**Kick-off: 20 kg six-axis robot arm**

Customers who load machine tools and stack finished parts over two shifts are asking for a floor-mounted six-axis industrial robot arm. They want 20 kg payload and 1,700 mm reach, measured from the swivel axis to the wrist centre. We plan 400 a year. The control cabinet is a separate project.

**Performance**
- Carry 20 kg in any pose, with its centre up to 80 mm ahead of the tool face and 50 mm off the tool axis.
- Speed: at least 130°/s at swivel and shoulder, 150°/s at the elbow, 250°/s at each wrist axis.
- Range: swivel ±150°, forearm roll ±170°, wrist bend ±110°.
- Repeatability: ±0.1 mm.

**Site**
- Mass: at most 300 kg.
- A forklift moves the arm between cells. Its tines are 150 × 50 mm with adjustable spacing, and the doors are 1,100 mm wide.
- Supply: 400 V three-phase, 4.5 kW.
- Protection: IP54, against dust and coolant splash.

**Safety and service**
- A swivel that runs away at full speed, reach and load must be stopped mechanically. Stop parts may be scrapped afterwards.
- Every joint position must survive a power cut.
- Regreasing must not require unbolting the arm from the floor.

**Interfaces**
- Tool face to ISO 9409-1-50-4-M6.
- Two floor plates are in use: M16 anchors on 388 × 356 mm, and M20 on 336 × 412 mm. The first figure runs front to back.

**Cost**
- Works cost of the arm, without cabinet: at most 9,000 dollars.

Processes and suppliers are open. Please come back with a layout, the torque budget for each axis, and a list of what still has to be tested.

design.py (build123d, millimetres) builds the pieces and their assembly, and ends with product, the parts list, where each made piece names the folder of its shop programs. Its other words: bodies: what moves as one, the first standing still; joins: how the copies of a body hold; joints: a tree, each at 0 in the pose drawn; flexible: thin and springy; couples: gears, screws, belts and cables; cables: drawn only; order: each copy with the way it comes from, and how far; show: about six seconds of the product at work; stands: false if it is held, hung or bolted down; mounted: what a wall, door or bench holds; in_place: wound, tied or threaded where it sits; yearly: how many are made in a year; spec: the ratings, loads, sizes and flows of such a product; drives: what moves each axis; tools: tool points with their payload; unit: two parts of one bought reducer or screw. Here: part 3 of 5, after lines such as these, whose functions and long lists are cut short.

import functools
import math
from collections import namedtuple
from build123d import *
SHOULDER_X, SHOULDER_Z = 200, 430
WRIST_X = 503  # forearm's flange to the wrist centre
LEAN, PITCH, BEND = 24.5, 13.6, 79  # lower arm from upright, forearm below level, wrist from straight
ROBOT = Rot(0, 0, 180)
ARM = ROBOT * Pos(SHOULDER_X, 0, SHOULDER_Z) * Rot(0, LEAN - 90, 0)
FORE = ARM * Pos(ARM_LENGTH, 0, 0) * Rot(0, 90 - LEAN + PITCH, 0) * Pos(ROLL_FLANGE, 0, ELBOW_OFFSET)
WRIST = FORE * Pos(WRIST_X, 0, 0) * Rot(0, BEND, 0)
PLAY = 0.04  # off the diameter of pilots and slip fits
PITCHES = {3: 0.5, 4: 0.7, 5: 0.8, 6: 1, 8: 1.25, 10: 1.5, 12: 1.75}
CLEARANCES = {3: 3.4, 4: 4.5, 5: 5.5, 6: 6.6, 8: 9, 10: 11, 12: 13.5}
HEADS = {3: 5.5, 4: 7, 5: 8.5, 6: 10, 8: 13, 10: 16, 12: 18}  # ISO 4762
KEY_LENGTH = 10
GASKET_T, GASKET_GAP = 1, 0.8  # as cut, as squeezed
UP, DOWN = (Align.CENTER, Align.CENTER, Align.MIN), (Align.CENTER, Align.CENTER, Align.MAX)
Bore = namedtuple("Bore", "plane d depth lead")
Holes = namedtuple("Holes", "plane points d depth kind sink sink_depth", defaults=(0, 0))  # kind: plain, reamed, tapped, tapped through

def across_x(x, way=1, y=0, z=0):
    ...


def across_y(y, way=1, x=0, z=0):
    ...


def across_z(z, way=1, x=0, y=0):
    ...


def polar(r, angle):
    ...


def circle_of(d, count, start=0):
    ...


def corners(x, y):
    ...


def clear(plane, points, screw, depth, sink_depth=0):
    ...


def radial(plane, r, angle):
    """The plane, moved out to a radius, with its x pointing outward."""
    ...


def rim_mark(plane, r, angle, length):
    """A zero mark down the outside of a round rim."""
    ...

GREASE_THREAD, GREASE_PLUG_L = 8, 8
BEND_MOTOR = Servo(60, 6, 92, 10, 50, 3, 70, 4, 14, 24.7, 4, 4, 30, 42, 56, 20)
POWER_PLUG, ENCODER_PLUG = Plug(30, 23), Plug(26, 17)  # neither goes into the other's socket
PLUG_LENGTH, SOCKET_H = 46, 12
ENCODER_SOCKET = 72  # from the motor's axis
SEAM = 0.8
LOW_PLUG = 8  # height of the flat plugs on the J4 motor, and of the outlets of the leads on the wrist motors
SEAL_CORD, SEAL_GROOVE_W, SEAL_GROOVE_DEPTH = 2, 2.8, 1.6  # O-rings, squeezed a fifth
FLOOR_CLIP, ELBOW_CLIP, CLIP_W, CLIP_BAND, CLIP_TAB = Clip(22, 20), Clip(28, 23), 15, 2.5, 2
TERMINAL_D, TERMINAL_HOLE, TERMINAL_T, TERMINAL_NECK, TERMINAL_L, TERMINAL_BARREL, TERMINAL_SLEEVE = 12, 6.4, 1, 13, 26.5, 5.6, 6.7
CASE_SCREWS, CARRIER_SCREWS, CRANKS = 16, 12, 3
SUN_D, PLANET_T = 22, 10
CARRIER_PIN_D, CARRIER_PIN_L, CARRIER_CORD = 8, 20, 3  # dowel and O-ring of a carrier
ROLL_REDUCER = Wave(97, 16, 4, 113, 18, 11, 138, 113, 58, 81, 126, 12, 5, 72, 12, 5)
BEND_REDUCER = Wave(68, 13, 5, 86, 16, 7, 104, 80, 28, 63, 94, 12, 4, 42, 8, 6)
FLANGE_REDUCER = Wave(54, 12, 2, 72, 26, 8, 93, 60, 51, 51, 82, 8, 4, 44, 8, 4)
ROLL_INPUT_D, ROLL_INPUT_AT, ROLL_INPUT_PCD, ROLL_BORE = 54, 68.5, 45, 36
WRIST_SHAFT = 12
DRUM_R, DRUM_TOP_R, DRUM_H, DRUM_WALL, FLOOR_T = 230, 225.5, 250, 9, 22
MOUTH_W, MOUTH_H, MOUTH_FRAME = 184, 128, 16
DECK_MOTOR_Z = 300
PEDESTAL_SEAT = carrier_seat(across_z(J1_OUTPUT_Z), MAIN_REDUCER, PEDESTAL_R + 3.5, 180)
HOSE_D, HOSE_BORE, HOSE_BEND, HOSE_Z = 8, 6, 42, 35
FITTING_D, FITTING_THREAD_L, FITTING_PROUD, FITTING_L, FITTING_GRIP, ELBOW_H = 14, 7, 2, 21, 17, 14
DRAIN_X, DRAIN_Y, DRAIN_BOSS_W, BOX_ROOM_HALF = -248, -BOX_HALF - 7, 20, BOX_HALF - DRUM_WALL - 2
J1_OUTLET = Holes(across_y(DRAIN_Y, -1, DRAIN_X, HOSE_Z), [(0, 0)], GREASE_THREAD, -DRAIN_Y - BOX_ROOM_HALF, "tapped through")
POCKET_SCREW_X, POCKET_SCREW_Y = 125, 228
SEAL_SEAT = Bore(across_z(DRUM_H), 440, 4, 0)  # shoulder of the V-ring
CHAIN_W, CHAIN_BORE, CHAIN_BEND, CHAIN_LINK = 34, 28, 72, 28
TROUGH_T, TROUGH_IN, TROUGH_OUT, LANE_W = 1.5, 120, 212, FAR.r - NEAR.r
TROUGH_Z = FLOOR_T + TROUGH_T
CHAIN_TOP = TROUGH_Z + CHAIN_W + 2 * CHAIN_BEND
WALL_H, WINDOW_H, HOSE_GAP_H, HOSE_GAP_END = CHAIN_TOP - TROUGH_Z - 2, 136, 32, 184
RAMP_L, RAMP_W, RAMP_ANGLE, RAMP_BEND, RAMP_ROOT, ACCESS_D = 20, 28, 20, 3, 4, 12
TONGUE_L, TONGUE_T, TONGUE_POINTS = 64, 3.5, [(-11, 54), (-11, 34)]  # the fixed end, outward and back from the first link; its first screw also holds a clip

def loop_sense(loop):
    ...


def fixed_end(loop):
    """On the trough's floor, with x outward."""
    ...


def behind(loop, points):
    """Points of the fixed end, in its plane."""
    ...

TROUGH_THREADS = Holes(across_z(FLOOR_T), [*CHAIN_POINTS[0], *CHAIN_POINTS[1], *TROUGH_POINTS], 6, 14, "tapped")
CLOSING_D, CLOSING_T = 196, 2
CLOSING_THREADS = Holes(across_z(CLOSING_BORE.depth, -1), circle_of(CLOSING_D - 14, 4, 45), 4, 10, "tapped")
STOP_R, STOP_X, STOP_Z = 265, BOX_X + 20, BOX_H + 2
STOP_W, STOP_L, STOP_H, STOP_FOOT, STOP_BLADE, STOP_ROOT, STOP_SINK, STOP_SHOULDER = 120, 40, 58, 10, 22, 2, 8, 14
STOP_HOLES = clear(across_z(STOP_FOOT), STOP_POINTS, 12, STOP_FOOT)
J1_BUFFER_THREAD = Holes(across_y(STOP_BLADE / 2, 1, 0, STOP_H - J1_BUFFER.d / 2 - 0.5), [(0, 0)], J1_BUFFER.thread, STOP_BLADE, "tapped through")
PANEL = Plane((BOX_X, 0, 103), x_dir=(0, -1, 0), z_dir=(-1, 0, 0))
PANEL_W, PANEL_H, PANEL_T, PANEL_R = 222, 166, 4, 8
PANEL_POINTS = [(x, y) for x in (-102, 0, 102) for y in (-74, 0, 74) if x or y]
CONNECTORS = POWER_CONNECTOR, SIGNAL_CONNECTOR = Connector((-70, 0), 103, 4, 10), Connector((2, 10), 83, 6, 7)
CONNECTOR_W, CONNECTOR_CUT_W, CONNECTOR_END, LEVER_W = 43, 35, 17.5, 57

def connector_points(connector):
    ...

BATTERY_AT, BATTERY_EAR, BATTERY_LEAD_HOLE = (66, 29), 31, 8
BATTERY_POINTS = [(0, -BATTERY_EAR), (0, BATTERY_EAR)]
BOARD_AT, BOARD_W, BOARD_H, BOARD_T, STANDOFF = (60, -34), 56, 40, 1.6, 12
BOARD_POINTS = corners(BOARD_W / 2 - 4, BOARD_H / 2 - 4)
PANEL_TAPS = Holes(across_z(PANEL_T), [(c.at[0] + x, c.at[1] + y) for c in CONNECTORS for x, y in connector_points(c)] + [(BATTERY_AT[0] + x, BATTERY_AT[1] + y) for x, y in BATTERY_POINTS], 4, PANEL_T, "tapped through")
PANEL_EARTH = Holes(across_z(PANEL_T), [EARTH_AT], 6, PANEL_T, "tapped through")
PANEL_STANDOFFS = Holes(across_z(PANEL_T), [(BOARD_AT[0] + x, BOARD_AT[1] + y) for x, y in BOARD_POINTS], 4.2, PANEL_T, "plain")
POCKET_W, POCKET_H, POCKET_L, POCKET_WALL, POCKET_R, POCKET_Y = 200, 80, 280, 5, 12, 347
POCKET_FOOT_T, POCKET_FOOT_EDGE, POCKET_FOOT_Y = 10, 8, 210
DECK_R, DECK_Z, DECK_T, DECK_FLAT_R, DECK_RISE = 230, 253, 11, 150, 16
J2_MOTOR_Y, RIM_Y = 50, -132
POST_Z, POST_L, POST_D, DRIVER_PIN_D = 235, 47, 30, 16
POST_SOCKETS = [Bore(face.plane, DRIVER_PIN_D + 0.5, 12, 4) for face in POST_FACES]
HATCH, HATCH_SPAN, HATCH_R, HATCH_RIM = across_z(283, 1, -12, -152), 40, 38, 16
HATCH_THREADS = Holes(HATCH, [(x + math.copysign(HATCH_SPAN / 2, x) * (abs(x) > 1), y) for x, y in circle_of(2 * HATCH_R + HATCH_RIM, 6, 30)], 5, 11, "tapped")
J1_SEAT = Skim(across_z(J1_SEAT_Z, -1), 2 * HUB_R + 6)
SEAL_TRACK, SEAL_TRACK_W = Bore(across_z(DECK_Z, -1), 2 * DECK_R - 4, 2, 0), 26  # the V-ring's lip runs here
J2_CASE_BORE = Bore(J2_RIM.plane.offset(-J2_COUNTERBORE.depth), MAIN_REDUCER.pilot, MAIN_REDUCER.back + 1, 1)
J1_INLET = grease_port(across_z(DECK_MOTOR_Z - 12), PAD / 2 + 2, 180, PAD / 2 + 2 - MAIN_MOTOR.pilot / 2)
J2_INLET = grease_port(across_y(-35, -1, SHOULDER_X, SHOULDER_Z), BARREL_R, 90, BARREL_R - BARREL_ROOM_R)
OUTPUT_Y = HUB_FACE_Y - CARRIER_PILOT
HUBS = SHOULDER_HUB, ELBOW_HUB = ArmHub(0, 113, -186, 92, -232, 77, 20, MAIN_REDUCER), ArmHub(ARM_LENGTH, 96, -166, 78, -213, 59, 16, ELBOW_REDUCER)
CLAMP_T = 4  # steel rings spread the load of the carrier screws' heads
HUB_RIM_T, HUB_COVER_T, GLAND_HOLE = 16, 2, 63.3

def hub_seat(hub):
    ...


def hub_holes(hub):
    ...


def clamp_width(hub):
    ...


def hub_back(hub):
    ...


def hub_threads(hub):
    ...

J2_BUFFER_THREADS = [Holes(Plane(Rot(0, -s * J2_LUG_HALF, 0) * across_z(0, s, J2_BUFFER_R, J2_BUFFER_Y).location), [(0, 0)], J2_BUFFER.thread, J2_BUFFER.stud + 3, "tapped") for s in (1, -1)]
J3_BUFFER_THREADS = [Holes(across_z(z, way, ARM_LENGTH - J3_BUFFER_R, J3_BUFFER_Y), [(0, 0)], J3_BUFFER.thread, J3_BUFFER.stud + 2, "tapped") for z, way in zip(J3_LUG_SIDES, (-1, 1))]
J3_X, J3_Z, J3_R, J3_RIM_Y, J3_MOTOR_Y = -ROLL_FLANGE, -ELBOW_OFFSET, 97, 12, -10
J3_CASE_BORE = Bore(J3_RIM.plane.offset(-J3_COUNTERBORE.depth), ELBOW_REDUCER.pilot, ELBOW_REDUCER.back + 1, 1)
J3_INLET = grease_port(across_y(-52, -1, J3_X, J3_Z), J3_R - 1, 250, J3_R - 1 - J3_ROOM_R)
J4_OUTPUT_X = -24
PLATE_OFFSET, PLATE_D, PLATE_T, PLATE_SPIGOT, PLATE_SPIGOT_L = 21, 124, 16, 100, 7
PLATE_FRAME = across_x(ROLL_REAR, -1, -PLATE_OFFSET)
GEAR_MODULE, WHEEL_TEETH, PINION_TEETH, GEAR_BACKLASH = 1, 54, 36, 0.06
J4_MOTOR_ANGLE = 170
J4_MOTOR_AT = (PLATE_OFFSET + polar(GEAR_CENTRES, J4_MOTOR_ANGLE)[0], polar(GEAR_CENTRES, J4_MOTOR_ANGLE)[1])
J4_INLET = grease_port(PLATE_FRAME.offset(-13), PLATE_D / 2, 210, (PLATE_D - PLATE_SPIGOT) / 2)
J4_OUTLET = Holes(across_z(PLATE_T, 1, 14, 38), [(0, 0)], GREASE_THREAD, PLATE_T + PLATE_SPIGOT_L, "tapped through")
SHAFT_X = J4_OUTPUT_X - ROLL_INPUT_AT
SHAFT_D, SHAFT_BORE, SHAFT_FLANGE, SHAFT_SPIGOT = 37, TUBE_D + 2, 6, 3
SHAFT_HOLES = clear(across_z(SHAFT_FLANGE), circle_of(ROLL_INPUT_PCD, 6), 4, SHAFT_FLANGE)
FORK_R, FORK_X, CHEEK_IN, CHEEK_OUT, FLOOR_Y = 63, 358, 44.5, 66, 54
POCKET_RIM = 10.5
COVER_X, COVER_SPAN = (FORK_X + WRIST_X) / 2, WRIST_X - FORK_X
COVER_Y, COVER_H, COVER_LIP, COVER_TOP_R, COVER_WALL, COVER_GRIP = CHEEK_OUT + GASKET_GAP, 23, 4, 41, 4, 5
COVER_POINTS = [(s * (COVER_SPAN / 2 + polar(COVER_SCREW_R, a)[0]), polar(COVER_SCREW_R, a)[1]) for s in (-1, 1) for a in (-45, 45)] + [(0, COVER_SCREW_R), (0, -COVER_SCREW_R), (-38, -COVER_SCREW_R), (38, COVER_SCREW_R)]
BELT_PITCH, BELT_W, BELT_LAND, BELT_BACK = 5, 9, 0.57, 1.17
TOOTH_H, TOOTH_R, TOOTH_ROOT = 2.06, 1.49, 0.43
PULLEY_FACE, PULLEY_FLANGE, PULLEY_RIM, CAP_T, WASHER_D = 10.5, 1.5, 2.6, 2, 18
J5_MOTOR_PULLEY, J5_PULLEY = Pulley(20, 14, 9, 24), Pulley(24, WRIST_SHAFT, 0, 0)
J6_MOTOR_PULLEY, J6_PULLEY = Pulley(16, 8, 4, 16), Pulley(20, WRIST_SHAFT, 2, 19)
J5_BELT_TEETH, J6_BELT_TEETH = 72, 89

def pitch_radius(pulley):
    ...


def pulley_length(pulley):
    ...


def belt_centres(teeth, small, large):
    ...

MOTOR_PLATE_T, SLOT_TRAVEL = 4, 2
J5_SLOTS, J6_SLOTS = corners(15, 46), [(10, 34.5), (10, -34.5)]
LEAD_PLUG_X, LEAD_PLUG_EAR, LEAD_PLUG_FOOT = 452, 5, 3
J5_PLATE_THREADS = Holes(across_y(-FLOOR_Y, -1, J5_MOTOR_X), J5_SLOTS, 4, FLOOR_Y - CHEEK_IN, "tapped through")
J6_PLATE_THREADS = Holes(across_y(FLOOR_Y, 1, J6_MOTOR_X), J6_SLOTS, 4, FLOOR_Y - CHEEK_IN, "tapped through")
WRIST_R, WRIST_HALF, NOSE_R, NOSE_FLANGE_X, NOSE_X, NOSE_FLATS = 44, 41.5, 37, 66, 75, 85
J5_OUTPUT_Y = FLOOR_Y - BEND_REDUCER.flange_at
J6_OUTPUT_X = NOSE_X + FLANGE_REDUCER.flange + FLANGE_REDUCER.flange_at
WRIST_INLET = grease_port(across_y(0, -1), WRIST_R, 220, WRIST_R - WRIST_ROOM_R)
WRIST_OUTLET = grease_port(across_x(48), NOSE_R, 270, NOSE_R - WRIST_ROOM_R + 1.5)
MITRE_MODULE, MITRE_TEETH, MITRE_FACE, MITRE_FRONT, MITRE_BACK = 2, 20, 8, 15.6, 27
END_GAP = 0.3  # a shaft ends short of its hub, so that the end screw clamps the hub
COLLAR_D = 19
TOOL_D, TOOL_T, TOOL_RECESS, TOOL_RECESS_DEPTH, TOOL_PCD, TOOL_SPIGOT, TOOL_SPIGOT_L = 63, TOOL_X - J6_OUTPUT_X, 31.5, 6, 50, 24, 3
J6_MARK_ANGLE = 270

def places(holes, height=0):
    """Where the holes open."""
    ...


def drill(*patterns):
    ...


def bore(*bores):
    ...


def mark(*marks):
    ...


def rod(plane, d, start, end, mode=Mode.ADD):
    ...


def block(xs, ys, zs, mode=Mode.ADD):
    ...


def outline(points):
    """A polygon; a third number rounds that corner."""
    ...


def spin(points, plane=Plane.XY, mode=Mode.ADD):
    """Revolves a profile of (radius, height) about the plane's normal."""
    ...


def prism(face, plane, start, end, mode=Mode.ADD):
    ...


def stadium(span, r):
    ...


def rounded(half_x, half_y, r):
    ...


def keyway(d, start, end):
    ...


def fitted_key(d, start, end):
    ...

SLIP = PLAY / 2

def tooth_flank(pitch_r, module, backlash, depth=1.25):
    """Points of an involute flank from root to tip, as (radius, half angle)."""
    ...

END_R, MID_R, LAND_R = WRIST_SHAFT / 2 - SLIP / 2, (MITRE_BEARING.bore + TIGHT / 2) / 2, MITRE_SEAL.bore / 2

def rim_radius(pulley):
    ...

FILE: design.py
# ================================================================ plates and sections
def make_stop_block():
    half = [(STOP_W / 2, 0), (STOP_W / 2, STOP_FOOT), (STOP_BLADE / 2, STOP_FOOT, STOP_ROOT), (STOP_BLADE / 2, STOP_H)]
    with BuildPart() as stop:
        prism(outline([*half, *[(-p[0], *p[1:]) for p in half[::-1]]]), across_x(0), -STOP_L / 2, STOP_L / 2)
        drill(STOP_HOLES, J1_BUFFER_THREAD)
    return stop.part


def make_disc(d, thickness, centre=0, points=(), screw=4):
    with BuildPart() as disc:
        with BuildSketch():
            Circle(d / 2)
            if centre:
                Circle(centre / 2, mode=Mode.SUBTRACT)
            for at in points:
                with Locations(at):
                    Circle(CLEARANCES[screw] / 2, mode=Mode.SUBTRACT)
        extrude(amount=thickness)
    return disc.part


def make_closing_plate():
    return make_disc(CLOSING_D, CLOSING_T, points=CLOSING_THREADS.points)


def make_trough_floor():
    return make_disc(2 * TROUGH_OUT, TROUGH_T, 2 * TROUGH_IN, TROUGH_THREADS.points, 6)


def wall_gaps(wall):
    """Its openings, each as two angles and a height: the window, and the gap for the grease hose."""
    first, last = wall.window
    return [(first, last, WINDOW_H), *([(last, HOSE_GAP_END, HOSE_GAP_H)] if last < HOSE_GAP_END else [])]


def sector(inner, outer, angles, zs, mode=Mode.ADD):
    section = outline([(inner, zs[0]), (outer, zs[0]), (outer, zs[1]), (inner, zs[1])])
    revolve(Plane.XZ.rotated((0, 0, min(angles))) * section, Axis.Z, max(angles) - min(angles), mode=mode)


def make_trough_wall(wall):
    with BuildPart() as ring:
        Cylinder(wall.r + TROUGH_T / 2, WALL_H, align=UP)
        Hole(wall.r - TROUGH_T / 2)
        for *angles, height in wall_gaps(wall):
            sector(wall.r - TROUGH_T, wall.r + TROUGH_T, angles, (0, height), Mode.SUBTRACT)
    return ring.part


def ramp_plane(shelf):
    """On the shelf's underside, in the middle of its tip, with x along the ramp."""
    return radial(Plane.XY, shelf.loop.r, shelf.tip).rotated((0, 0, math.copysign(90, shelf.tip - shelf.heel)))


def make_chain_shelf(shelf, flat=False):
    """Its holes let a key down to the screws in the floor."""
    half, r = (LANE_W - TROUGH_T) / 2, shelf.loop.r
    tip, middle = ramp_plane(shelf), RAMP_BEND + TROUGH_T / 2
    with BuildPart() as plate:
        sector(r - half, r + half, (shelf.tip, shelf.heel), (0, TROUGH_T))
        with BuildLine(Plane(tip.origin + (0, 0, TROUGH_T / 2), x_dir=tip.x_dir, z_dir=-tip.y_dir)):
            if flat:
                Line((0, 0), (RAMP_ROOT + middle * math.radians(RAMP_ANGLE) + RAMP_L, 0))
            else:
                root = Line((0, 0), (RAMP_ROOT, 0))
                bend = JernArc(root @ 1, root % 1, middle, -RAMP_ANGLE)
                PolarLine(bend @ 1, RAMP_L, -RAMP_ANGLE)
        sweep(Plane(tip.origin + (0, 0, TROUGH_T / 2), x_dir=tip.y_dir, z_dir=tip.x_dir) * outline(corners(RAMP_W / 2, TROUGH_T / 2)))
        with Locations(*[p for p in TROUGH_THREADS.points if abs(math.hypot(*p) - r) < half]):
            Hole(ACCESS_D / 2)
    return plate.part


def make_hatch_plate(thickness, open_middle=False):
    with BuildPart() as plate:
        with BuildSketch():
            SlotCenterToCenter(HATCH_SPAN, 2 * (HATCH_R + HATCH_RIM) - 1)
            if open_middle:
                SlotCenterToCenter(HATCH_SPAN, 2 * HATCH_R, mode=Mode.SUBTRACT)
            with Locations(*HATCH_THREADS.points):
                Circle(CLEARANCES[HATCH_THREADS.d] / 2, mode=Mode.SUBTRACT)
        extrude(amount=thickness)
    return plate.part


def make_hatch_cover():
    return make_hatch_plate(HUB_COVER_T)


def make_hatch_gasket():
    return make_hatch_plate(GASKET_T, open_middle=True)


def make_hub_cover(hub):
    return make_disc(2 * hub.back_r - 1, HUB_COVER_T, GLAND_HOLE, hub_threads(hub).points, 5)


def make_hub_gasket(hub):
    return make_disc(2 * hub.back_r - 1, GASKET_T, 2 * hub.mouth, hub_threads(hub).points, 5)


def make_clamp_ring(hub):
    unit = hub.reducer
    return make_disc(unit.output_pcd + clamp_width(hub), CLAMP_T, unit.output_pcd - clamp_width(hub), hub_holes(hub).points, unit.output_screw)


def make_pulley_cap(pulley, screw=4):
    return make_disc(2 * rim_radius(pulley), CAP_T, CLEARANCES[screw])


def make_end_washer():
    return make_disc(WASHER_D, CAP_T, CLEARANCES[4])


def panel_blank():
    with BuildPart() as plate:
        with BuildSketch():
            RectangleRounded(PANEL_W, PANEL_H, PANEL_R)
            with Locations(*PANEL_POINTS):
                Circle(CLEARANCES[5] / 2, mode=Mode.SUBTRACT)
            for connector in CONNECTORS:
                with Locations(connector.at):
                    RectangleRounded(CONNECTOR_CUT_W, connector.pitch - CONNECTOR_END, 2, mode=Mode.SUBTRACT)
            with Locations(BATTERY_AT):
                Circle(BATTERY_LEAD_HOLE / 2, mode=Mode.SUBTRACT)
        extrude(amount=PANEL_T)
    return plate.part


def make_connector_plate():
    with BuildPart() as plate:
        add(panel_blank())
        drill(PANEL_TAPS, PANEL_EARTH, PANEL_STANDOFFS)
    return plate.part


def make_connector_gasket():
    with BuildPart() as gasket:
        with BuildSketch():
            RectangleRounded(PANEL_W, PANEL_H, PANEL_R)
            RectangleRounded(MOUTH_W, MOUTH_H, 10, mode=Mode.SUBTRACT)
            with Locations(*PANEL_POINTS):
                Circle(CLEARANCES[5] / 2, mode=Mode.SUBTRACT)
        extrude(amount=GASKET_T)
    return gasket.part


def make_cover_gasket():
    with BuildPart() as gasket:
        with BuildSketch():
            SlotCenterToCenter(COVER_SPAN, 2 * FORK_R - 0.6)
            SlotCenterToCenter(COVER_SPAN, 2 * (FORK_R - POCKET_RIM), mode=Mode.SUBTRACT)
            with Locations(*COVER_POINTS):
                Circle(CLEARANCES[4] / 2, mode=Mode.SUBTRACT)
        extrude(amount=GASKET_T)
    return gasket.part


def make_fork_pocket():
    with BuildPart() as pocket:
        with BuildSketch(Plane.YZ):
            RectangleRounded(POCKET_W, POCKET_H, POCKET_R)
            RectangleRounded(POCKET_W - 2 * POCKET_WALL, POCKET_H - 2 * POCKET_WALL, POCKET_R - POCKET_WALL, mode=Mode.SUBTRACT)
        extrude(amount=POCKET_L / 2, both=True)
    return pocket.part


def make_pocket_foot():
    half, far = POCKET_L / 2 + POCKET_FOOT_EDGE, POCKET_Y + POCKET_W / 2 + POCKET_FOOT_EDGE
    with BuildPart() as foot:
        with BuildSketch():
            with Locations((0, (far + POCKET_FOOT_Y) / 2)):
                RectangleRounded(2 * half, far - POCKET_FOOT_Y, 8)
            Circle(DRUM_R + 8, mode=Mode.SUBTRACT)  # clears the drum
            with Locations((0, POCKET_Y + 4)):
                RectangleRounded(POCKET_L - 70, POCKET_W - 70, 20, mode=Mode.SUBTRACT)
            with Locations((POCKET_SCREW_X, POCKET_SCREW_Y), (-POCKET_SCREW_X, POCKET_SCREW_Y)):
                Circle(CLEARANCES[12] / 2, mode=Mode.SUBTRACT)
        extrude(amount=POCKET_FOOT_T)
    return foot.part


def motor_threads(motor):
    return Holes(across_z(MOTOR_PLATE_T), circle_of(motor.pcd, 4, 45), motor.screw, MOTOR_PLATE_T, "tapped through")


def motor_plate_blank(motor):
    """The slots let the motor move to tension its belt."""
    half = motor.frame / 2
    if motor is BEND_MOTOR:
        shape, slots = outline([(x, y, 8) for x, y in corners(half, 51)]), J5_SLOTS
    else:
        edge = [(-half - 0.5, half + 0.5, 4.2), (0, half + 0.5, 2), (2, 40, 6), (half + 0.5, 40, 4)]
        shape, slots = outline([*edge, *[(x, -y, r) for x, y, r in edge[::-1]]]), J6_SLOTS
    with BuildPart() as plate:
        with BuildSketch():
            add(shape)
            Circle(motor.pilot / 2 + 0.1, mode=Mode.SUBTRACT)
            with Locations(*slots):
                SlotCenterToCenter(SLOT_TRAVEL, CLEARANCES[4], mode=Mode.SUBTRACT)
        extrude(amount=MOTOR_PLATE_T)
    return plate.part


def make_motor_plate(motor):
    with BuildPart() as plate:
        add(motor_plate_blank(motor))
        drill(motor_threads(motor))
    return plate.part


def make_battery_board():
    with BuildPart() as board:
        Box(BOARD_W, BOARD_H, BOARD_T, align=UP)
        with Locations(*BOARD_POINTS):
            Hole(3.2 / 2)
    return board.part


# ================================================================ bought units
def is_large(motor):
    return motor.frame > 100


def stator_d(motor):
    return min(2 * math.sqrt(2) * (motor.frame / 2 - motor.notch), motor.frame * 0.95) - motor.frame / 15


def stator_span(motor):
    front = -motor.flange - 2
    return front, front - motor.stack - motor.frame / 4


def servo_section(motor):
    """A square with its corners notched for the screws and ribs along each side."""
    half, flat, rib = motor.frame / 2, motor.frame / 2 - motor.notch, motor.frame / 60
    grooves = [flat - rib * (1.6 + 2 * k) for k in range(4 if is_large(motor) else 1)]
    side = [(half, -flat)]
    for at in sorted([*grooves, *(-g for g in grooves)]):
        side += [(half, at - rib / 2), (half - rib, at - rib / 2), (half - rib, at + rib / 2), (half, at + rib / 2)]
    side += [(half, flat), (flat + rib * 2, flat), (flat, flat + rib * 2)]
    return outline([(x * c - y * s, x * s + y * c) for c, s in ((1, 0), (0, 1), (-1, 0), (0, -1)) for x, y in side])


def power_socket(motor):
    """Where the power plug seats, with z along the plug."""
    out = motor.frame / 2 + (6 + SOCKET_H if is_large(motor) else LOW_PLUG)
    return across_x(out, 1, 0, -motor.length + (32 if is_large(motor) else 22))


def encoder_socket(motor):
    return across_x(ENCODER_SOCKET if is_large(motor) else motor.frame / 2 + LOW_PLUG, 1, 0, -motor.length - motor.cap_h * 0.56)


def journal(motor):
    return motor.shaft + (5 if motor.shaft > 10 else 3)


def make_motor_frame(motor):
    half = motor.frame / 2
    with BuildPart() as frame:
        prism(rounded(half, half, half - polar(motor.pcd / 2, 45)[0]), Plane.XY, -motor.flange, 0)
        rod(Plane.XY, motor.pilot - PLAY, 0, motor.pilot_h)
        prism(servo_section(motor), Plane.XY, -motor.length, -motor.flange)
        socket, seam = power_socket(motor), Face(rounded(half + 1, half + 1, 1).outer_wire(), [servo_section(motor).outer_wire().scale(1 - 2 * SEAM / motor.frame)])
        for z in (-motor.flange - motor.frame / 12, -motor.length + motor.frame / 3):
            prism(seam, Plane.XY, z - SEAM, z, Mode.SUBTRACT)  # where the shields meet the stator's shell
        if is_large(motor):
            prism(rounded(22, 22, 4), socket, -SOCKET_H - 7, -SOCKET_H)
            rod(socket, POWER_PLUG.d + 2, -SOCKET_H, 0)
            rod(socket, POWER_PLUG.thread, -SOCKET_H, 0, Mode.SUBTRACT)
            with Locations(Pos(0, 0, -motor.length)), PolarLocations(half * 0.88, 4, 28):
                Cylinder(3, 2, align=DOWN)  # screws of the rear shield
        else:
            prism(rounded(7, 9, 2), socket, -LOW_PLUG - 0.5, 0)  # keyed flat plug, or outlet of the lead
        rod(Plane.XY, stator_d(motor), stator_span(motor)[0], 4 - motor.length, Mode.SUBTRACT)
        rod(Plane.XY, journal(motor), -motor.length, motor.pilot_h, Mode.SUBTRACT)
        drill(clear(Plane.XY, circle_of(motor.pcd, 4, 45), motor.screw, motor.flange - 0.5))
    return frame.part


def make_motor_stator(motor):
    front, back = stator_span(motor)
    outer, inner, winding = stator_d(motor) / 2, motor.rotor / 2 + 0.5, motor.frame / 8
    with BuildPart() as stator:
        spin([(inner + 1, front - 0.5), (outer - 2, front - 0.5), (outer - 2, front - winding), (outer, front - winding), (outer, back + winding), (outer - 2, back + winding), (outer - 2, back + 0.5), (inner + 1, back + 0.5), (inner + 1, back + winding), (inner, back + winding), (inner, front - winding), (inner + 1, front - winding)])
    return stator.part


def make_motor_rotor(motor):
    front, back = stator_span(motor)
    with BuildPart() as rotor:
        r, j, core = motor.shaft / 2 - SLIP / 2, journal(motor) / 2 - 0.03, motor.rotor / 2
        top, low, tail = front - motor.frame / 8, back + motor.frame / 8, -motor.length - motor.cap_h / 2
        spin([(0, tail), (j, tail), (j, low), (core, low), (core, top), (j, top), (j, motor.shoulder), (r, motor.shoulder), (r, motor.shaft_l - 0.5), (r - 0.5, motor.shaft_l), (0, motor.shaft_l)])
        fitted_key(motor.shaft, motor.shoulder + 2, motor.shaft_l - 2)
        rod(Plane.XY, motor.end_screw, motor.shaft_l - 2.6 * motor.end_screw, motor.shaft_l, Mode.SUBTRACT)
    return rotor.part


def make_motor_brake(motor):
    with BuildPart() as brake:
        rod(Plane.XY, stator_d(motor) - 2, stator_span(motor)[1] - 1, 4 - motor.length)
        rod(Plane.XY, journal(motor) + 0.4, 0, -motor.length, Mode.SUBTRACT)
    return brake.part


def make_motor_encoder(motor):
    front, back, r, socket = -motor.length, -motor.length - motor.cap_h, motor.cap / 2, encoder_socket(motor)
    with BuildPart() as encoder:
        if is_large(motor):
            spin([(0, front), (r + 5, front), (r + 5, front - 7), (r + 1, front - 7), (r, back, 3), (0, back)])
            with Locations(Pos(0, 0, front)), PolarLocations(r + 1, 4, 45):
                Cylinder(5.5, motor.cap_h * 0.7, align=DOWN)  # screw lugs
            prism(rounded(19, 16.5, 6), socket, -ENCODER_SOCKET, 0)
            rod(socket, ENCODER_PLUG.thread, -SOCKET_H, 0, Mode.SUBTRACT)
        else:
            flat = motor.frame / 2 - motor.notch
            prism(outline([(x * c - y * s, x * s + y * c) for c, s in ((1, 0), (0, 1), (-1, 0), (0, -1)) for x, y in ((r, flat - 1), (flat + 1, flat), (flat, flat + 1), (flat - 1, r))]), Plane.XY, back, front)
            prism(rounded(6, 6, 2), socket, -LOW_PLUG - 3, 0)  # keyed flat plug, or outlet of the lead
        rod(Plane.XY, journal(motor) + 0.4, front, front - motor.cap_h / 2 - 1, Mode.SUBTRACT)
    return encoder.part


def make_motor_plug(size):
    r, thread = size.d / 2, size.thread / 2
    with BuildPart() as plug:
        spin([(0, 2 - SOCKET_H), (thread, 2 - SOCKET_H), (thread, 0), (r + 1, 0), (r + 1, 13), (r - 2, 14), (r - 2, 20), (r, 21), (r, 32), (r - 4, 36), (r - 5, PLUG_LENGTH), (0, PLUG_LENGTH)])
    return plug.part


MAIN_BEARING_W, DISC_GAP, CRANK_END = 13, 1, 8


def cycloid_layout(unit):
    """Radii of the main bearings' bore and outside, and the span of the pin ring."""
    return unit.output_d / 2 - 6, unit.pilot / 2 - 5, MAIN_BEARING_W - unit.back, unit.front - 7 - MAIN_BEARING_W


def make_reducer_case(unit):
    _, seat, low, high = cycloid_layout(unit)
    pilot, groove = unit.pilot / 2 - SLIP, -unit.back / 2
    with BuildPart() as case:
        spin([(seat, -unit.back), (pilot - 0.8, -unit.back), (pilot, 0.8 - unit.back), (pilot, groove - SEAL_GROOVE_W / 2), (pilot - SEAL_GROOVE_DEPTH, groove - SEAL_GROOVE_W / 2), (pilot - SEAL_GROOVE_DEPTH, groove + SEAL_GROOVE_W / 2), (pilot, groove + SEAL_GROOVE_W / 2), (pilot, 0), (unit.od / 2, 0), (unit.od / 2, unit.flange), (pilot, unit.flange), (pilot, unit.front), (seat, unit.front), (seat, high), (seat - 5, high), (seat - 5, low), (seat, low)])
        drill(clear(across_z(unit.flange), circle_of(unit.pcd, CASE_SCREWS, 11.25), unit.screw, unit.flange - 0.5))
    return case.part


def make_main_bearing(unit):
    inner, outer, _, _ = cycloid_layout(unit)
    with BuildPart() as bearing:
        spin([(inner + 0.05, 0), (outer, 0), (outer, MAIN_BEARING_W), (inner + 0.05, MAIN_BEARING_W)])
    return bearing.part


def make_reducer_seal(unit):
    inner, outer = unit.output_d / 2 - SLIP, cycloid_layout(unit)[1]
    with BuildPart() as seal:
        spin([(outer, 0), (outer, 6), (inner + 1, 6), (inner - 0.6, 2), (inner + 1, 1), (inner + 2, 4.5), (outer - 1.5, 4.5), (outer - 1.5, 0)])
    return seal.part


def crank_points(unit):
    return circle_of(2 * unit.crank_r, CRANKS, 60)


def pillar_points(unit):
    return circle_of(2 * unit.crank_r + 8, CRANKS)


def make_reducer_carrier(unit):
    """The bores of its crankshafts are blind, so grease reaches the output face only through the middle."""
    inner, _, low, high = cycloid_layout(unit)
    face = unit.output_d / 2 - SLIP
    with BuildPart() as carrier:
        spin([(0, high), (inner, high), (inner, high + MAIN_BEARING_W + 0.1), (face, high + MAIN_BEARING_W + 0.1), (face, unit.output_z - 0.5), (face - 0.5, unit.output_z), (0, unit.output_z)])
        spin([(SUN_D / 2 + 4, -unit.back), (inner, -unit.back), (inner, low), (SUN_D / 2 + 4, low)])
        with Locations(*[(x, y, low) for x, y in pillar_points(unit)]):
            Cylinder(unit.crank_r * 0.36, high - low, align=UP)
        Hole(SUN_D / 2 + 4)
        with Locations(*[(x, y, high + CRANK_END + 1) for x, y in crank_points(unit)]):
            Cylinder(unit.crank_r * 0.25, unit.back + unit.output_z, align=DOWN, mode=Mode.SUBTRACT)
        bore(Bore(across_z(unit.output_z, 1, unit.output_pcd / 2), CARRIER_PIN_D + 0.03, CARRIER_PIN_L / 2 + 1, 0.5))
        with Locations(*[(x, y, unit.output_z) for x, y in circle_of(unit.output_pcd, CARRIER_SCREWS, 15)]):
            Cylinder(unit.output_screw / 2, 2 * unit.output_screw, align=DOWN, mode=Mode.SUBTRACT)
    return carrier.part


def disc_thickness(unit):
    _, _, low, high = cycloid_layout(unit)
    return (high - low - 3 * DISC_GAP) / 2


def make_cycloid_disc(unit):
    with BuildPart() as disc:
        with BuildSketch():
            Circle(cycloid_layout(unit)[1] - 6)
            Circle(SUN_D / 2 + 4, mode=Mode.SUBTRACT)
            with Locations(*crank_points(unit)):
                Circle(unit.crank_r * 0.25, mode=Mode.SUBTRACT)
            with Locations(*pillar_points(unit)):
                Circle(unit.crank_r * 0.36 + 1.5, mode=Mode.SUBTRACT)
        extrude(amount=disc_thickness(unit))
    return disc.part


def make_crankshaft(unit):
    """With its planet wheel."""
    with BuildPart() as crank:
        rod(Plane.XY, unit.crank_r * 0.5, -unit.back - 2, cycloid_layout(unit)[3] + CRANK_END)
        rod(Plane.XY, 2 * unit.crank_r - SUN_D - 1, -unit.back - 2, -unit.back - 2 - PLANET_T)
    return crank.part


def input_gear_end(unit, span):
    return span - unit.back - 1


def make_input_gear(motor, unit, span):
    end, sleeve = input_gear_end(unit, span), motor.shaft / 2 + 7
    with BuildPart() as gear:
        spin([(0, motor.shoulder), (sleeve, motor.shoulder), (sleeve, motor.shaft_l + 6), (SUN_D / 2, motor.shaft_l + 9), (SUN_D / 2, end), (0, end)])
        rod(Plane.XY, motor.shaft, 0, motor.shaft_l + END_GAP, Mode.SUBTRACT)
        rod(Plane.XY, CLEARANCES[motor.end_screw], 0, end, Mode.SUBTRACT)
        keyway(motor.shaft, 0, motor.shaft_l)
    return gear.part


CUP_WALL, WAVE_END_WALL = 0.8, 4
FLANGE_BOSS_D, FLANGE_BOSS_AT = 36, 67


def wave_shaft_d(unit):
    return ROLL_BORE + 8 if unit is ROLL_REDUCER else COLLAR_D


def make_wave_housing(unit):
    """Circular spline, covers and the outer race of the crossed roller bearing."""
    front, rear, rim, shaft = unit.front_d / 2 - SLIP, unit.rear_d / 2 - SLIP, unit.od / 2, wave_shaft_d(unit) / 2 + 0.05
    seat, race, spline = -unit.flange_at - unit.flange, unit.output_d / 2 + 0.05, unit.spline / 2 + 0.3
    end = [(FLANGE_BOSS_D / 2, -unit.length), (FLANGE_BOSS_D / 2, -FLANGE_BOSS_AT), (shaft, -FLANGE_BOSS_AT)] if unit is FLANGE_REDUCER else [(shaft, -unit.length)]
    with BuildPart() as housing:
        spin([(race, -unit.proud), (front - 0.6, -unit.proud), (front, -unit.proud - 0.6), (front, -unit.flange_at), (rim - 1, -unit.flange_at), (rim, -unit.flange_at - 1), (rim, seat), (rear, seat), (rear, 0.6 - unit.length), (rear - 0.6, -unit.length), *end, (shaft, WAVE_END_WALL - unit.length), (spline, WAVE_END_WALL - unit.length), (spline, -unit.output_t - 0.3), (race, -unit.output_t - 0.3)])
        drill(clear(across_z(-unit.flange_at), circle_of(unit.pcd, unit.count, 180 / unit.count), unit.screw, unit.flange - 0.5))
        if unit is FLANGE_REDUCER:
            block((-NOSE_FLATS / 2, NOSE_FLATS / 2), (-unit.od, unit.od), (-unit.od, 0), Mode.INTERSECT)
            with Locations(Pos(0, 0, -unit.proud)), PolarLocations(front - 3.6, 20):
                Cylinder(2.7, unit.proud - 0.4, align=UP)  # screws of the bearing
            mark(rim_mark(Plane.XY, front, J6_MARK_ANGLE, 12))  # ordered with this zero mark
    return housing.part


def output_points(unit):
    return circle_of(unit.output_pcd, unit.output_count, 180 / unit.output_count)


def make_wave_output(unit):
    """Output flange with the flexspline's cup."""
    r, cup, lip = unit.output_d / 2 - SLIP, unit.spline / 2, WAVE_END_WALL + 1 - unit.length
    with BuildPart() as output:
        spin([(0, 0), (r - 0.5, 0), (r, -0.5), (r, -unit.output_t), (cup, -unit.output_t), (cup, lip), (cup - CUP_WALL, lip), (cup - CUP_WALL, -unit.output_t), (0, -unit.output_t)])
        with Locations(*output_points(unit)):
            Cylinder(unit.output_screw / 2, 10, align=DOWN, mode=Mode.SUBTRACT)
        if unit is ROLL_REDUCER:
            Hole(wave_shaft_d(unit) / 2 + 0.05)
        if unit is FLANGE_REDUCER:
            bore(Bore(Plane.XY, TOOL_SPIGOT, TOOL_SPIGOT_L + 0.5, 0.4))
    return output.part


J5_PULLEY_Y = FLOOR_Y + BEND_MOTOR.shoulder + J5_MOTOR_PULLEY.hub


def wave_shaft_span(unit):
    """Shoulder and end of the input shaft."""
    if unit is BEND_REDUCER:
        return J5_OUTPUT_Y - J5_PULLEY_Y, J5_OUTPUT_Y - J5_PULLEY_Y - pulley_length(J5_PULLEY) + END_GAP
    return MITRE_BACK - J6_OUTPUT_X, MITRE_FRONT + END_GAP - J6_OUTPUT_X


def make_wave_input(unit):
    """Wave generator on its shaft."""
    lip = WAVE_END_WALL + 1 - unit.length
    with BuildPart() as shaft:
        rod(Plane.XY, unit.spline - 2 * CUP_WALL - 0.6, lip, lip + 8)
        if unit is ROLL_REDUCER:
            rod(Plane.XY, wave_shaft_d(unit), -1, -ROLL_INPUT_AT)
            rod(Plane.XY, ROLL_INPUT_D, -unit.length - 0.5, -ROLL_INPUT_AT)
            Hole(ROLL_BORE / 2)
            bore(Bore(across_z(-ROLL_INPUT_AT, -1), ROLL_BORE, SHAFT_SPIGOT, 0.4))
            with Locations(*[(x, y, -ROLL_INPUT_AT) for x, y in SHAFT_HOLES.points]):
                Cylinder(2, 8, align=UP, mode=Mode.SUBTRACT)
        else:
            shoulder, end = wave_shaft_span(unit)
            rod(Plane.XY, COLLAR_D, lip, shoulder)
            rod(Plane.XY, 2 * END_R, shoulder, end)
            fitted_key(WRIST_SHAFT, end + 0.5, shoulder - 0.5)
            rod(Plane.XY, 4, end, end + 10, Mode.SUBTRACT)
    return shaft.part


def make_mitre_gear():
    """Its cones meet at the origin."""
    pitch = MITRE_MODULE * MITRE_TEETH / 2
    cone, slant = pitch * math.sqrt(2), math.sqrt(0.5)
    small = 1 - MITRE_FACE / cone
    flank = [polar(r, a) for r, a in tooth_flank(cone, MITRE_MODULE, 0.2, 1.6)]

    def section(size):
        rising = [Vector(x * slant, y, 2 * pitch - x * slant) * size for x, y in flank]
        falling = [Vector(p.X, -p.Y, p.Z) for p in rising[::-1]]
        return Face(Wire([Edge.make_three_point_arc(*rising), Edge.make_line(rising[-1], falling[0]), Edge.make_three_point_arc(*falling), Edge.make_line(falling[-1], rising[0])]))

    root = 1.2 * MITRE_MODULE * slant
    with BuildPart(mode=Mode.PRIVATE) as tooth:
        loft([section(0.995), section(small + 0.005)], ruled=True)
    with BuildPart() as gear:
        spin([(WRIST_SHAFT / 2, MITRE_FRONT), ((pitch - root) * small, MITRE_FRONT), (pitch - root, pitch + root), (15, 2 * pitch - 15), (15, MITRE_BACK), (WRIST_SHAFT / 2, MITRE_BACK, 0.4)])
        with PolarLocations(0, MITRE_TEETH):
            add(tooth.part)
        keyway(WRIST_SHAFT, 0, MITRE_BACK)
    return gear.part


def belt_path(teeth, small, large):
    """A function from the distance along the belt, and the height over its pitch line, to a point."""
    r1, r2, centres = pitch_radius(small), pitch_radius(large), belt_centres(teeth, small, large)
    a = math.asin((r1 - r2) / centres)
    run, wrap = centres * math.cos(a), r2 * (math.pi - 2 * a)

    def point(s, h):
        if s < run:
            return (r1 + h) * math.sin(a) + s * math.cos(a), (r1 + h) * math.cos(a) - s * math.sin(a)
        if s < run + wrap:
            x, y = polar(r2 + h, math.degrees(math.pi / 2 - a - (s - run) / r2))
            return centres + x, y
        if s < 2 * run + wrap:
            return centres + (r2 + h) * math.sin(a) - (s - run - wrap) * math.cos(a), -(r2 + h) * math.cos(a) - (s - run - wrap) * math.sin(a)
        return polar(r1 + h, math.degrees(a - math.pi / 2 - (s - 2 * run - wrap) / r1))

    return point, run, wrap


def pulley_angles(teeth, small, large):
    """How far each pulley is turned for its grooves to take the belt's teeth."""
    point, run, wrap = belt_path(teeth, small, large)
    (x1, y1), (x2, y2) = (point((s // BELT_PITCH + 0.5) * BELT_PITCH, 0) for s in (2 * run + wrap + 20, run + 20))
    return math.degrees(math.atan2(y1, x1)), math.degrees(math.atan2(y2, x2 - belt_centres(teeth, small, large)))


def make_belt(teeth, small, large):
    point, run, wrap = belt_path(teeth, small, large)
    centre = TOOTH_H - TOOTH_R
    foot = math.sqrt((TOOTH_R + TOOTH_ROOT) ** 2 - (centre - TOOTH_ROOT) ** 2)
    waist = foot * TOOTH_R / (TOOTH_R + TOOTH_ROOT), centre - (centre - TOOTH_ROOT) * TOOTH_R / (TOOTH_R + TOOTH_ROOT)
    flank = [waist, (foot - polar(TOOTH_ROOT, 45)[0], TOOTH_ROOT - polar(TOOTH_ROOT, 45)[1]), (foot, 0)]
    tooth = [*[(-u, depth) for u, depth in flank[::-1]], (0, TOOTH_H), *flank]
    rows, inside = [[point((k + 0.5) * BELT_PITCH + u, -BELT_LAND - depth) for u, depth in tooth] for k in range(teeth)], []
    for row, following in zip(rows, [*rows[1:], rows[0]]):
        inside += [*[Edge.make_three_point_arc(*row[k : k + 3]) for k in (0, 2, 4)], Edge.make_line(row[-1], following[0])]
    a, b, c, d, e, f = (point(s, BELT_BACK) for s in (0, run, run + wrap / 2, run + wrap, 2 * run + wrap, (2 * run + wrap + teeth * BELT_PITCH) / 2))
    back = Wire([Edge.make_line(a, b), Edge.make_three_point_arc(b, c, d), Edge.make_line(d, e), Edge.make_three_point_arc(e, f, a)])
    with BuildPart() as belt:
        prism(Face(back, [Wire(inside)]), Plane.XY, -BELT_W / 2, BELT_W / 2)
    return belt.part


@functools.cache
def make_ring(bearing, outer):
    step = (bearing.od - bearing.bore) * 0.16
    r0, r1 = (bearing.bore / 2 + step + 0.1, bearing.od / 2) if outer else (bearing.bore / 2, bearing.bore / 2 + step)
    with BuildPart() as ring:
        if outer:  # with its balls and seals, which lie 0.3 under the faces
            spin([(r0, 0.3), (r1 - step, 0.3), (r1 - step, 0), (r1, 0, 0.3), (r1, bearing.width, 0.3), (r1 - step, bearing.width), (r1 - step, bearing.width - 0.3), (r0, bearing.width - 0.3)])
        else:
            spin([(r0, 0, 0.3), (r1, 0), (r1, bearing.width), (r0, bearing.width, 0.3)])
    return ring.part


@functools.cache
def make_screw(d, length, button=False):
    """ISO 4762, or ISO 7380 with its button head."""
    r, tip, high = HEADS[d] / 2, 0.6 * PITCHES[d], 0.55 * d if button else d
    head = [(0.95 * d, 0), (0.95 * d, 0.1 * d), (0.8 * d, 0.27 * d), (0.4 * d, high)] if button else [(r, 0), (r, 0.9 * d), (r - 0.1 * d, d)]
    key = 0.625 * d if button else {3: 2.5, 4: 3, 5: 4, 6: 5, 8: 6, 10: 8, 12: 10}[d]
    with BuildPart() as screw:
        spin([(0, -length), (d / 2 - tip, -length), (d / 2, tip - length), (d / 2, 0), *head, (0, high)])
        with BuildSketch(Plane.XY.offset(high)):
            RegularPolygon(key / 2, 6, major_radius=False)
        extrude(amount=-0.55 * high, mode=Mode.SUBTRACT)
    return screw.part


def make_grease_plug():
    with BuildPart() as plug:
        Cylinder(GREASE_THREAD / 2, GREASE_PLUG_L, align=DOWN)
        with BuildSketch():
            RegularPolygon(2, 6, major_radius=False)
        extrude(amount=-3, mode=Mode.SUBTRACT)
    return plug.part


def make_nut():
    with BuildPart() as nut:
        with BuildSketch():
            RegularPolygon(5, 6, major_radius=False)
            Circle(3, mode=Mode.SUBTRACT)
        extrude(amount=5.2)
    return nut.part


@functools.cache
def make_o_ring(d, cord=SEAL_CORD):
    with BuildPart() as ring:
        Torus((d + cord) / 2, cord / 2)
    return ring.part


def make_shaft_seal(size):
    """Its air side lies on z = 0, and its lip presses on the shaft."""
    r, rim, w = size.bore / 2, size.od / 2, size.width
    wall = (rim - r) / 4
    with BuildPart() as seal:
        spin([(rim - 0.4, 0), (rim, 0.7), (rim, w - 0.7), (rim - 0.4, w), (rim - wall, w), (rim - wall, 2), (r + wall + 0.2, 2), (r + wall + 0.6, w - 1.4), (r + wall - 0.2, w - 0.4), (r - 0.1, w - 2), (r + wall - 0.6, 2), (r + wall - 0.5, 0)])
    return seal.part


def make_carrier_pin():
    """Its upper half is a diamond with its lands across the radius, so that it clocks the carrier and leaves the centring to the pilot."""
    r, land, waist = CARRIER_PIN_D / 2, 0.7, 3
    diamond = outline([(land, r + 0.1), (-land, r + 0.1), (-waist, 0), (-land, -r - 0.1), (land, -r - 0.1), (waist, 0)])
    with BuildPart() as pin:
        spin([(0, 0), (r - 0.4, 0), (r, 1.6), (r, CARRIER_PIN_L, 0.6), (0, CARRIER_PIN_L)])
        prism(Face(Wire.make_circle(2 * r), [diamond.wire()]), Plane.XY, CARRIER_PIN_L / 2, CARRIER_PIN_L, Mode.SUBTRACT)
    return pin.part


def make_sleeve(d, inside, length):
    with BuildPart() as sleeve:
        Cylinder(d / 2, length, align=UP)
        if inside:
            Hole(inside / 2)
    return sleeve.part


def make_key():
    with BuildPart() as key:
        prism(stadium(KEY_LENGTH - 4, 2), Plane.XY, 0, 4)
    return key.part


def make_buffer(size):
    with BuildPart() as buffer:
        spin([(0, -size.stud), (size.thread / 2, -size.stud), (size.thread / 2, 0), (size.d / 2, 0), (size.d / 2, size.h, 2), (0, size.h)])
    return buffer.part

# Cable glands M63 x 1.5 in the hub covers: with the split insert out, each plug passes them beside the other cables
GLAND_THREAD, GLAND_THREAD_L, GLAND_FLATS, GLAND_HEX, GLAND_H, GLAND_BORE, GLAND_SEAL, GLAND_SEAL_L, GLAND_NUT_T = 63, 11, 68, 10.3, 43, 45.8, 53, 18, 5


def make_gland():
    """With its dome nut, which squeezes the insert."""
    with BuildPart() as gland:
        spin([(0, -GLAND_THREAD_L), (GLAND_THREAD / 2 - 0.7, -GLAND_THREAD_L), (GLAND_THREAD / 2, 0.7 - GLAND_THREAD_L), (GLAND_THREAD / 2, GLAND_HEX + 2), (GLAND_FLATS / 2 - 1, GLAND_HEX + 2), (GLAND_FLATS / 2 - 1, GLAND_H, 6), (0, GLAND_H)])
        for start, height in ((0, GLAND_HEX), (GLAND_HEX + 1, 13)):
            with BuildSketch(Plane.XY.offset(start)):
                RegularPolygon(GLAND_FLATS / 2, 6, major_radius=False)
            extrude(amount=height)
        Hole(GLAND_BORE / 2)
        rod(Plane.XY, GLAND_SEAL, GLAND_HEX, GLAND_HEX + GLAND_SEAL_L, Mode.SUBTRACT)
    return gland.part


def make_gland_nut():
    with BuildPart() as nut:
        with BuildSketch():
            RegularPolygon(GLAND_FLATS / 2 + 1, 6, major_radius=False)
            Circle(GLAND_THREAD / 2, mode=Mode.SUBTRACT)
        extrude(amount=GLAND_NUT_T)
    return nut.part


def make_terminal():
    """The ring lies on z = 0, and the wire leaves along x."""
    barrel = across_x(0, 1, 0, TERMINAL_BARREL / 2)
    with BuildPart() as terminal:
        rod(Plane.XY, TERMINAL_D, 0, TERMINAL_T)
        block((0, TERMINAL_NECK + 1), (-2.4, 2.4), (0, TERMINAL_T))
        rod(barrel, TERMINAL_SLEEVE, TERMINAL_NECK, TERMINAL_L)
        rod(Plane.XY, TERMINAL_HOLE, 0, TERMINAL_T, Mode.SUBTRACT)
    return terminal.part


def make_lead_plug(size):
    """Socket and angled plug, mated; its screw is at the origin, and both cables leave toward -x."""
    with BuildPart() as pair:
        prism(Pos(-(size.length + LEAD_PLUG_EAR) / 2, 0) * stadium(size.length, 4.5).moved(Pos(LEAD_PLUG_EAR / 2, 0)), Plane.XY, 0, LEAD_PLUG_FOOT)
        for low, high, inset in ((0, size.height / 2, 0), (size.height / 2, size.height, 0.5)):
            prism(Pos(-LEAD_PLUG_EAR - size.length / 2, 0) * rounded(size.length / 2 - inset, size.width / 2 - inset, 1.5), Plane.XY, low, high)
        rod(Plane.XY, CLEARANCES[4], 0, LEAD_PLUG_FOOT, Mode.SUBTRACT)
    return pair.part


DRIVER_L, DRIVER_THREAD_L = 30, 14


def chain_joints(loop):
    """Across the chain, where its links meet: a leg on the floor, a half turn up, and the leg that the swivel takes along."""
    sense, low = loop_sense(loop), TROUGH_Z + CHAIN_W / 2

    def joint(angle, z, climb):
        out, level = radial(across_z(z), loop.r, angle), polar(1, climb)
        return Plane(out.origin, x_dir=out.x_dir, z_dir=out.y_dir * sense * level[0] + out.z_dir * level[1])

    def leg(a, b, z, climb):
        links = 2 * round(math.radians(abs(b - a)) * loop.r / CHAIN_LINK / 2)
        return [joint(a + (b - a) * k / links, z, climb) for k in range(links + 1)]

    half_turn = [joint(loop.turn + sense * math.degrees(polar(CHAIN_BEND, a)[1] / loop.r), low + CHAIN_BEND - polar(CHAIN_BEND, a)[0], a) for a in (22.5 * k for k in range(1, 8))]
    return [*leg(loop.start, loop.turn, low, 0), *half_turn, *leg(loop.turn, loop.end - sense * math.degrees(DRIVER_L / 2 / loop.r), low + 2 * CHAIN_BEND, 180)]


def make_chain(loop):
    """With the tongue of its fixed end."""
    with BuildPart() as chain:
        for width, mode in ((CHAIN_W, Mode.ADD), (CHAIN_BORE, Mode.SUBTRACT)):
            loft([joint * outline(corners(width / 2, width / 2)) for joint in chain_joints(loop)], ruled=True, mode=mode)
        with BuildSketch(fixed_end(loop)):
            add(outline(behind(loop, [(2 - CHAIN_W / 2, -2), (CHAIN_W / 2 - 2, -2), (4, TONGUE_L, 4), (TONGUE_POINTS[0][0] - 9, TONGUE_L, 4)])))
            with Locations(*behind(loop, TONGUE_POINTS)):
                Circle(CLEARANCES[6] / 2, mode=Mode.SUBTRACT)
        extrude(amount=TONGUE_T)
    return chain.part


def make_chain_driver():
    """The bracket on a chain's last link, with its coned pin; it hangs from z = 0."""
    foot, r = CHAIN_TOP - POST_Z - POST_SOCKETS[0].depth, DRIVER_PIN_D / 2
    with BuildPart() as driver:
        block((-CHAIN_W / 2, CHAIN_W / 2), (-DRIVER_L / 2, DRIVER_L / 2), (foot + 0.1, foot + 4))
        spin([(0, foot + 4), (r, foot + 4), (r, -5), (r - 3, 0), (0, 0)])
        Cylinder(3, DRIVER_THREAD_L, align=DOWN, mode=Mode.SUBTRACT)
    return driver.part


def make_hose_fitting(elbow=False):
    """Push-in, with a taper thread below z = 0. The elbow swivels on a hexagon and points along x; the straight one has its hexagon inside."""
    mouth = across_x(FITTING_L, 1, 0, FITTING_PROUD + ELBOW_H) if elbow else across_z(FITTING_PROUD + FITTING_L)
    with BuildPart() as fitting:
        rod(Plane.XY, GREASE_THREAD, -FITTING_THREAD_L, FITTING_PROUD)
        rod(mouth, FITTING_D - 0.4, -FITTING_L, -2.5)
        rod(mouth, FITTING_D - 2, -2.5, 0)  # release collar
        if elbow:
            rod(Plane.XY, FITTING_D, FITTING_PROUD + 5, FITTING_PROUD + ELBOW_H + FITTING_D / 2)
        with BuildSketch(Plane.XY.offset(FITTING_PROUD)):
            RegularPolygon(6.5 if elbow else 2.5, 6, major_radius=False)
        extrude(amount=5, mode=Mode.ADD if elbow else Mode.SUBTRACT)
        rod(Plane.XY, 4.8, -FITTING_THREAD_L, FITTING_PROUD + ELBOW_H, Mode.SUBTRACT)
        rod(mouth, HOSE_BORE if elbow else 4.8, -FITTING_L, 0, Mode.SUBTRACT)
        rod(mouth, HOSE_D, -FITTING_GRIP, 0, Mode.SUBTRACT)
    return fitting.part


def make_grease_hose():
    """Down from the pedestal, out under the inner chain's half turn, and across the connector box."""
    top = PEDESTAL_SEAT.port.plane.origin - Vector(FITTING_PROUD + ELBOW_H, 0, FITTING_L - FITTING_GRIP)
    with BuildPart() as hose:
        with BuildLine():
            down = Line(top, (top.X, 0, HOSE_Z + HOSE_BEND))
            out = TangentArc(down @ 1, (top.X - HOSE_BEND, 0, HOSE_Z), tangent=down % 1)
            run = Line(out @ 1, (DRAIN_X + HOSE_BEND, 0, HOSE_Z))
            aside = TangentArc(run @ 1, (DRAIN_X, -HOSE_BEND, HOSE_Z), tangent=run % 1)
            Line(aside @ 1, (DRAIN_X, FITTING_PROUD + FITTING_L - FITTING_GRIP - BOX_ROOM_HALF, HOSE_Z))
        with BuildSketch(Plane(top)):
            Circle(HOSE_D / 2)
            Circle(HOSE_BORE / 2, mode=Mode.SUBTRACT)
        sweep()
    return hose.part


def make_v_ring():
    r, lip = SEAL_SEAT.d / 2 - 0.5, DECK_Z + SEAL_TRACK.depth - DRUM_H + SEAL_SEAT.depth + 1
    with BuildPart() as ring:
        spin([(r, 0), (r + 5.5, 0), (r + 5.5, 4.5), (r + 2.5, 5), (r + 6.5, lip - 2), (r + 6.5, lip), (r + 4, lip), (r, 7)])
    return ring.part


def clip_height(clip):
    return clip.bore / 2 + CLIP_BAND


def make_clip(clip):
    """It stands on z = 0 with its screw at the origin; the bundle runs along y."""
    loop = across_y(0, 1, clip.offset, clip_height(clip))
    with BuildPart() as band:
        rod(loop, 2 * clip_height(clip) - 0.4, -CLIP_W / 2, CLIP_W / 2)
        block((-CLIP_W / 2, clip.offset), (-CLIP_W / 2, CLIP_W / 2), (0, CLIP_TAB))
        rod(loop, clip.bore, -CLIP_W, CLIP_W, Mode.SUBTRACT)
        rod(Plane.XY, CLEARANCES[6], 0, CLIP_TAB, Mode.SUBTRACT)
    return band.part


CONNECTOR_FLANGE, CONNECTOR_BACK = 4, 22


def make_connector(size):
    """A bulkhead housing with a locking lever at each end."""
    w, h, half = CONNECTOR_CUT_W, size.pitch - CONNECTOR_END, size.pitch / 2
    with BuildPart() as connector:
        for side in (1, -1):
            block((-LEVER_W / 2, LEVER_W / 2), (side * (half - 30), side * (half + 11)), (18, 26))
            block((-LEVER_W / 2 + 3, LEVER_W / 2 - 3), (side * (half - 24), side * (half + 8)), (18, 26), Mode.SUBTRACT)
        prism(rounded(CONNECTOR_W / 2, half + 5, 4), Plane.XY, 0, CONNECTOR_FLANGE)
        prism(rounded(CONNECTOR_W / 2, half - 5, 5), Plane.XY, CONNECTOR_FLANGE, 28)
        prism(rounded(w / 2 - 1, h / 2 - 4, 3), Plane.XY, -CONNECTOR_BACK, 0)
        prism(rounded(w / 2 + 1, h / 2 - 1, 3), Plane.XY, 14, 28, Mode.SUBTRACT)
        with Locations((0, 0, 14)), GridLocations(28 / size.columns, 7, size.columns, size.rows):
            Cylinder(1.25, 10, align=UP)
        drill(clear(across_z(CONNECTOR_FLANGE), connector_points(size), 4, CONNECTOR_FLANGE))
    return connector.part


def make_battery_case():
    with BuildPart() as case:
        prism(rounded(8, BATTERY_EAR + 5, 4), Plane.XY, 0, CONNECTOR_FLANGE)
        prism(rounded(29, BATTERY_EAR - 5, 5), Plane.XY, 0, 21)
        rod(Plane.XY, BATTERY_LEAD_HOLE - 0.6, -PANEL_T - 1, 0)  # neck that lines the hole for the leads
        drill(clear(across_z(CONNECTOR_FLANGE), BATTERY_POINTS, 4, CONNECTOR_FLANGE))
    return case.part


# ================================================================ places
def at(frame, plane, turn=0):
    return frame * plane.location * Rot(0, 0, turn)


def up(z):
    return Pos(0, 0, z)


FLIP = Rot(180, 0, 0)
J1_CASE = at(ROBOT, J1_SEAT.plane)
J2_CASE = at(ROBOT, J2_CASE_BORE.plane)
J3_CASE = at(FORE, J3_CASE_BORE.plane)
J2_CARRIER, J3_CARRIER = (at(ARM, across_y(OUTPUT_Y + hub.reducer.output_z, -1, hub.x)) for hub in (SHOULDER_HUB, ELBOW_HUB))
J1_MOTOR = at(ROBOT, across_z(DECK_MOTOR_Z, -1), 180)
J2_MOTOR = at(ROBOT, across_y(J2_MOTOR_Y, -1, SHOULDER_X, SHOULDER_Z), 180)
J3_MOTOR = at(FORE, across_y(J3_MOTOR_Y, -1, J3_X, J3_Z), -90)
PLATE = at(FORE, PLATE_FRAME)
J4_MOTOR = PLATE * Pos(*J4_MOTOR_AT, PLATE_T) * FLIP
J4_ROTOR = J4_MOTOR * Rot(0, 0, 180 - J4_MOTOR_ANGLE + 180 / PINION_TEETH)
J4_UNIT = at(FORE, across_x(J4_OUTPUT_X))
J4_SHAFT = at(FORE, across_x(SHAFT_X, -1), J4_MOTOR_ANGLE)
J5_SIDE, J6_SIDE = at(FORE, J5_PLATE_THREADS.plane), at(FORE, J6_PLATE_THREADS.plane)
J5_MOTOR, J6_MOTOR = J5_SIDE * Rot(0, 0, 90), J6_SIDE * Rot(0, 0, 90)
J5_DRIVE, J6_DRIVE = (J5_BELT_TEETH, J5_MOTOR_PULLEY, J5_PULLEY), (J6_BELT_TEETH, J6_MOTOR_PULLEY, J6_PULLEY)
(J5_SMALL_TURN, J5_LARGE_TURN), (J6_SMALL_TURN, J6_LARGE_TURN) = pulley_angles(*J5_DRIVE), pulley_angles(*J6_DRIVE)
J5_ROTOR, J6_ROTOR = J5_SIDE * Rot(0, 0, J5_SMALL_TURN), J6_SIDE * Rot(0, 0, J6_SMALL_TURN)
J5_UNIT = at(FORE, across_y(-J5_OUTPUT_Y, 1, WRIST_X))
J5_WHEEL = at(FORE, across_y(-J5_PULLEY_Y, -1, WRIST_X), J5_LARGE_TURN)
TRUNNION_AT = at(FORE, across_y(0, 1, WRIST_X))
MITRE_IN = TRUNNION_AT * Rot(0, 0, J6_LARGE_TURN)
MITRE_OUT = at(WRIST, across_x(0), BEND - J6_LARGE_TURN + 180 / MITRE_TEETH)
J6_UNIT = at(WRIST, across_x(J6_OUTPUT_X))
PANEL_AT = at(ROBOT, PANEL.offset(GASKET_GAP))
PANEL_OUT = PANEL_AT * up(PANEL_T)
BOARD = PANEL_OUT * Pos(*BOARD_AT, -STANDOFF) * FLIP
POCKETS = [Rot(0, 0, angle) for angle in (0, 180)]
COVERS = [at(FORE, across_y(s * COVER_Y, s, COVER_X)) for s in (1, -1)]
STOP_AT = ROBOT * Pos(STOP_X, 0, STOP_Z)
HUB_COVERS = [at(ARM, hub_back(hub).plane.offset(GASKET_GAP)) for hub in HUBS]
GLANDS = [cover * up(HUB_COVER_T) for cover in HUB_COVERS]
CLAMPS = [at(ARM, hub_holes(hub).plane) for hub in HUBS]
SEATS = [(ROBOT, PEDESTAL_SEAT), *((ARM, hub_seat(hub)) for hub in HUBS)]
CARRIER_PINS = [frame * places(seat.pin, -CARRIER_PIN_L / 2)[0] for frame, seat in SEATS]
PORTS = [at(frame, port.plane) * up(-0.5) for frame, port in ((ROBOT, J1_INLET), (ROBOT, J2_INLET), (ROBOT, J1_OUTLET), *((frame, seat.port) for frame, seat in SEATS[1:]), (FORE, J3_INLET), (FORE, J4_INLET), (PLATE, J4_OUTLET), (WRIST, WRIST_INLET), (WRIST, WRIST_OUTLET))]
J1_BUFFERS = [at(STOP_AT, J1_BUFFER_THREAD.plane), at(STOP_AT, J1_BUFFER_THREAD.plane) * up(-STOP_BLADE) * FLIP]
J2_BUFFERS, J3_BUFFERS = ([at(ARM, holes.plane) for holes in pair] for pair in (J2_BUFFER_THREADS, J3_BUFFER_THREADS))
HOSE_ELBOW_AT = at(ROBOT, Plane(PEDESTAL_SEAT.port.plane.origin, x_dir=(0, 0, -1), z_dir=PEDESTAL_SEAT.port.plane.z_dir))
HOSE_FITTING_AT = at(ROBOT, J1_OUTLET.plane) * up(-J1_OUTLET.depth) * FLIP
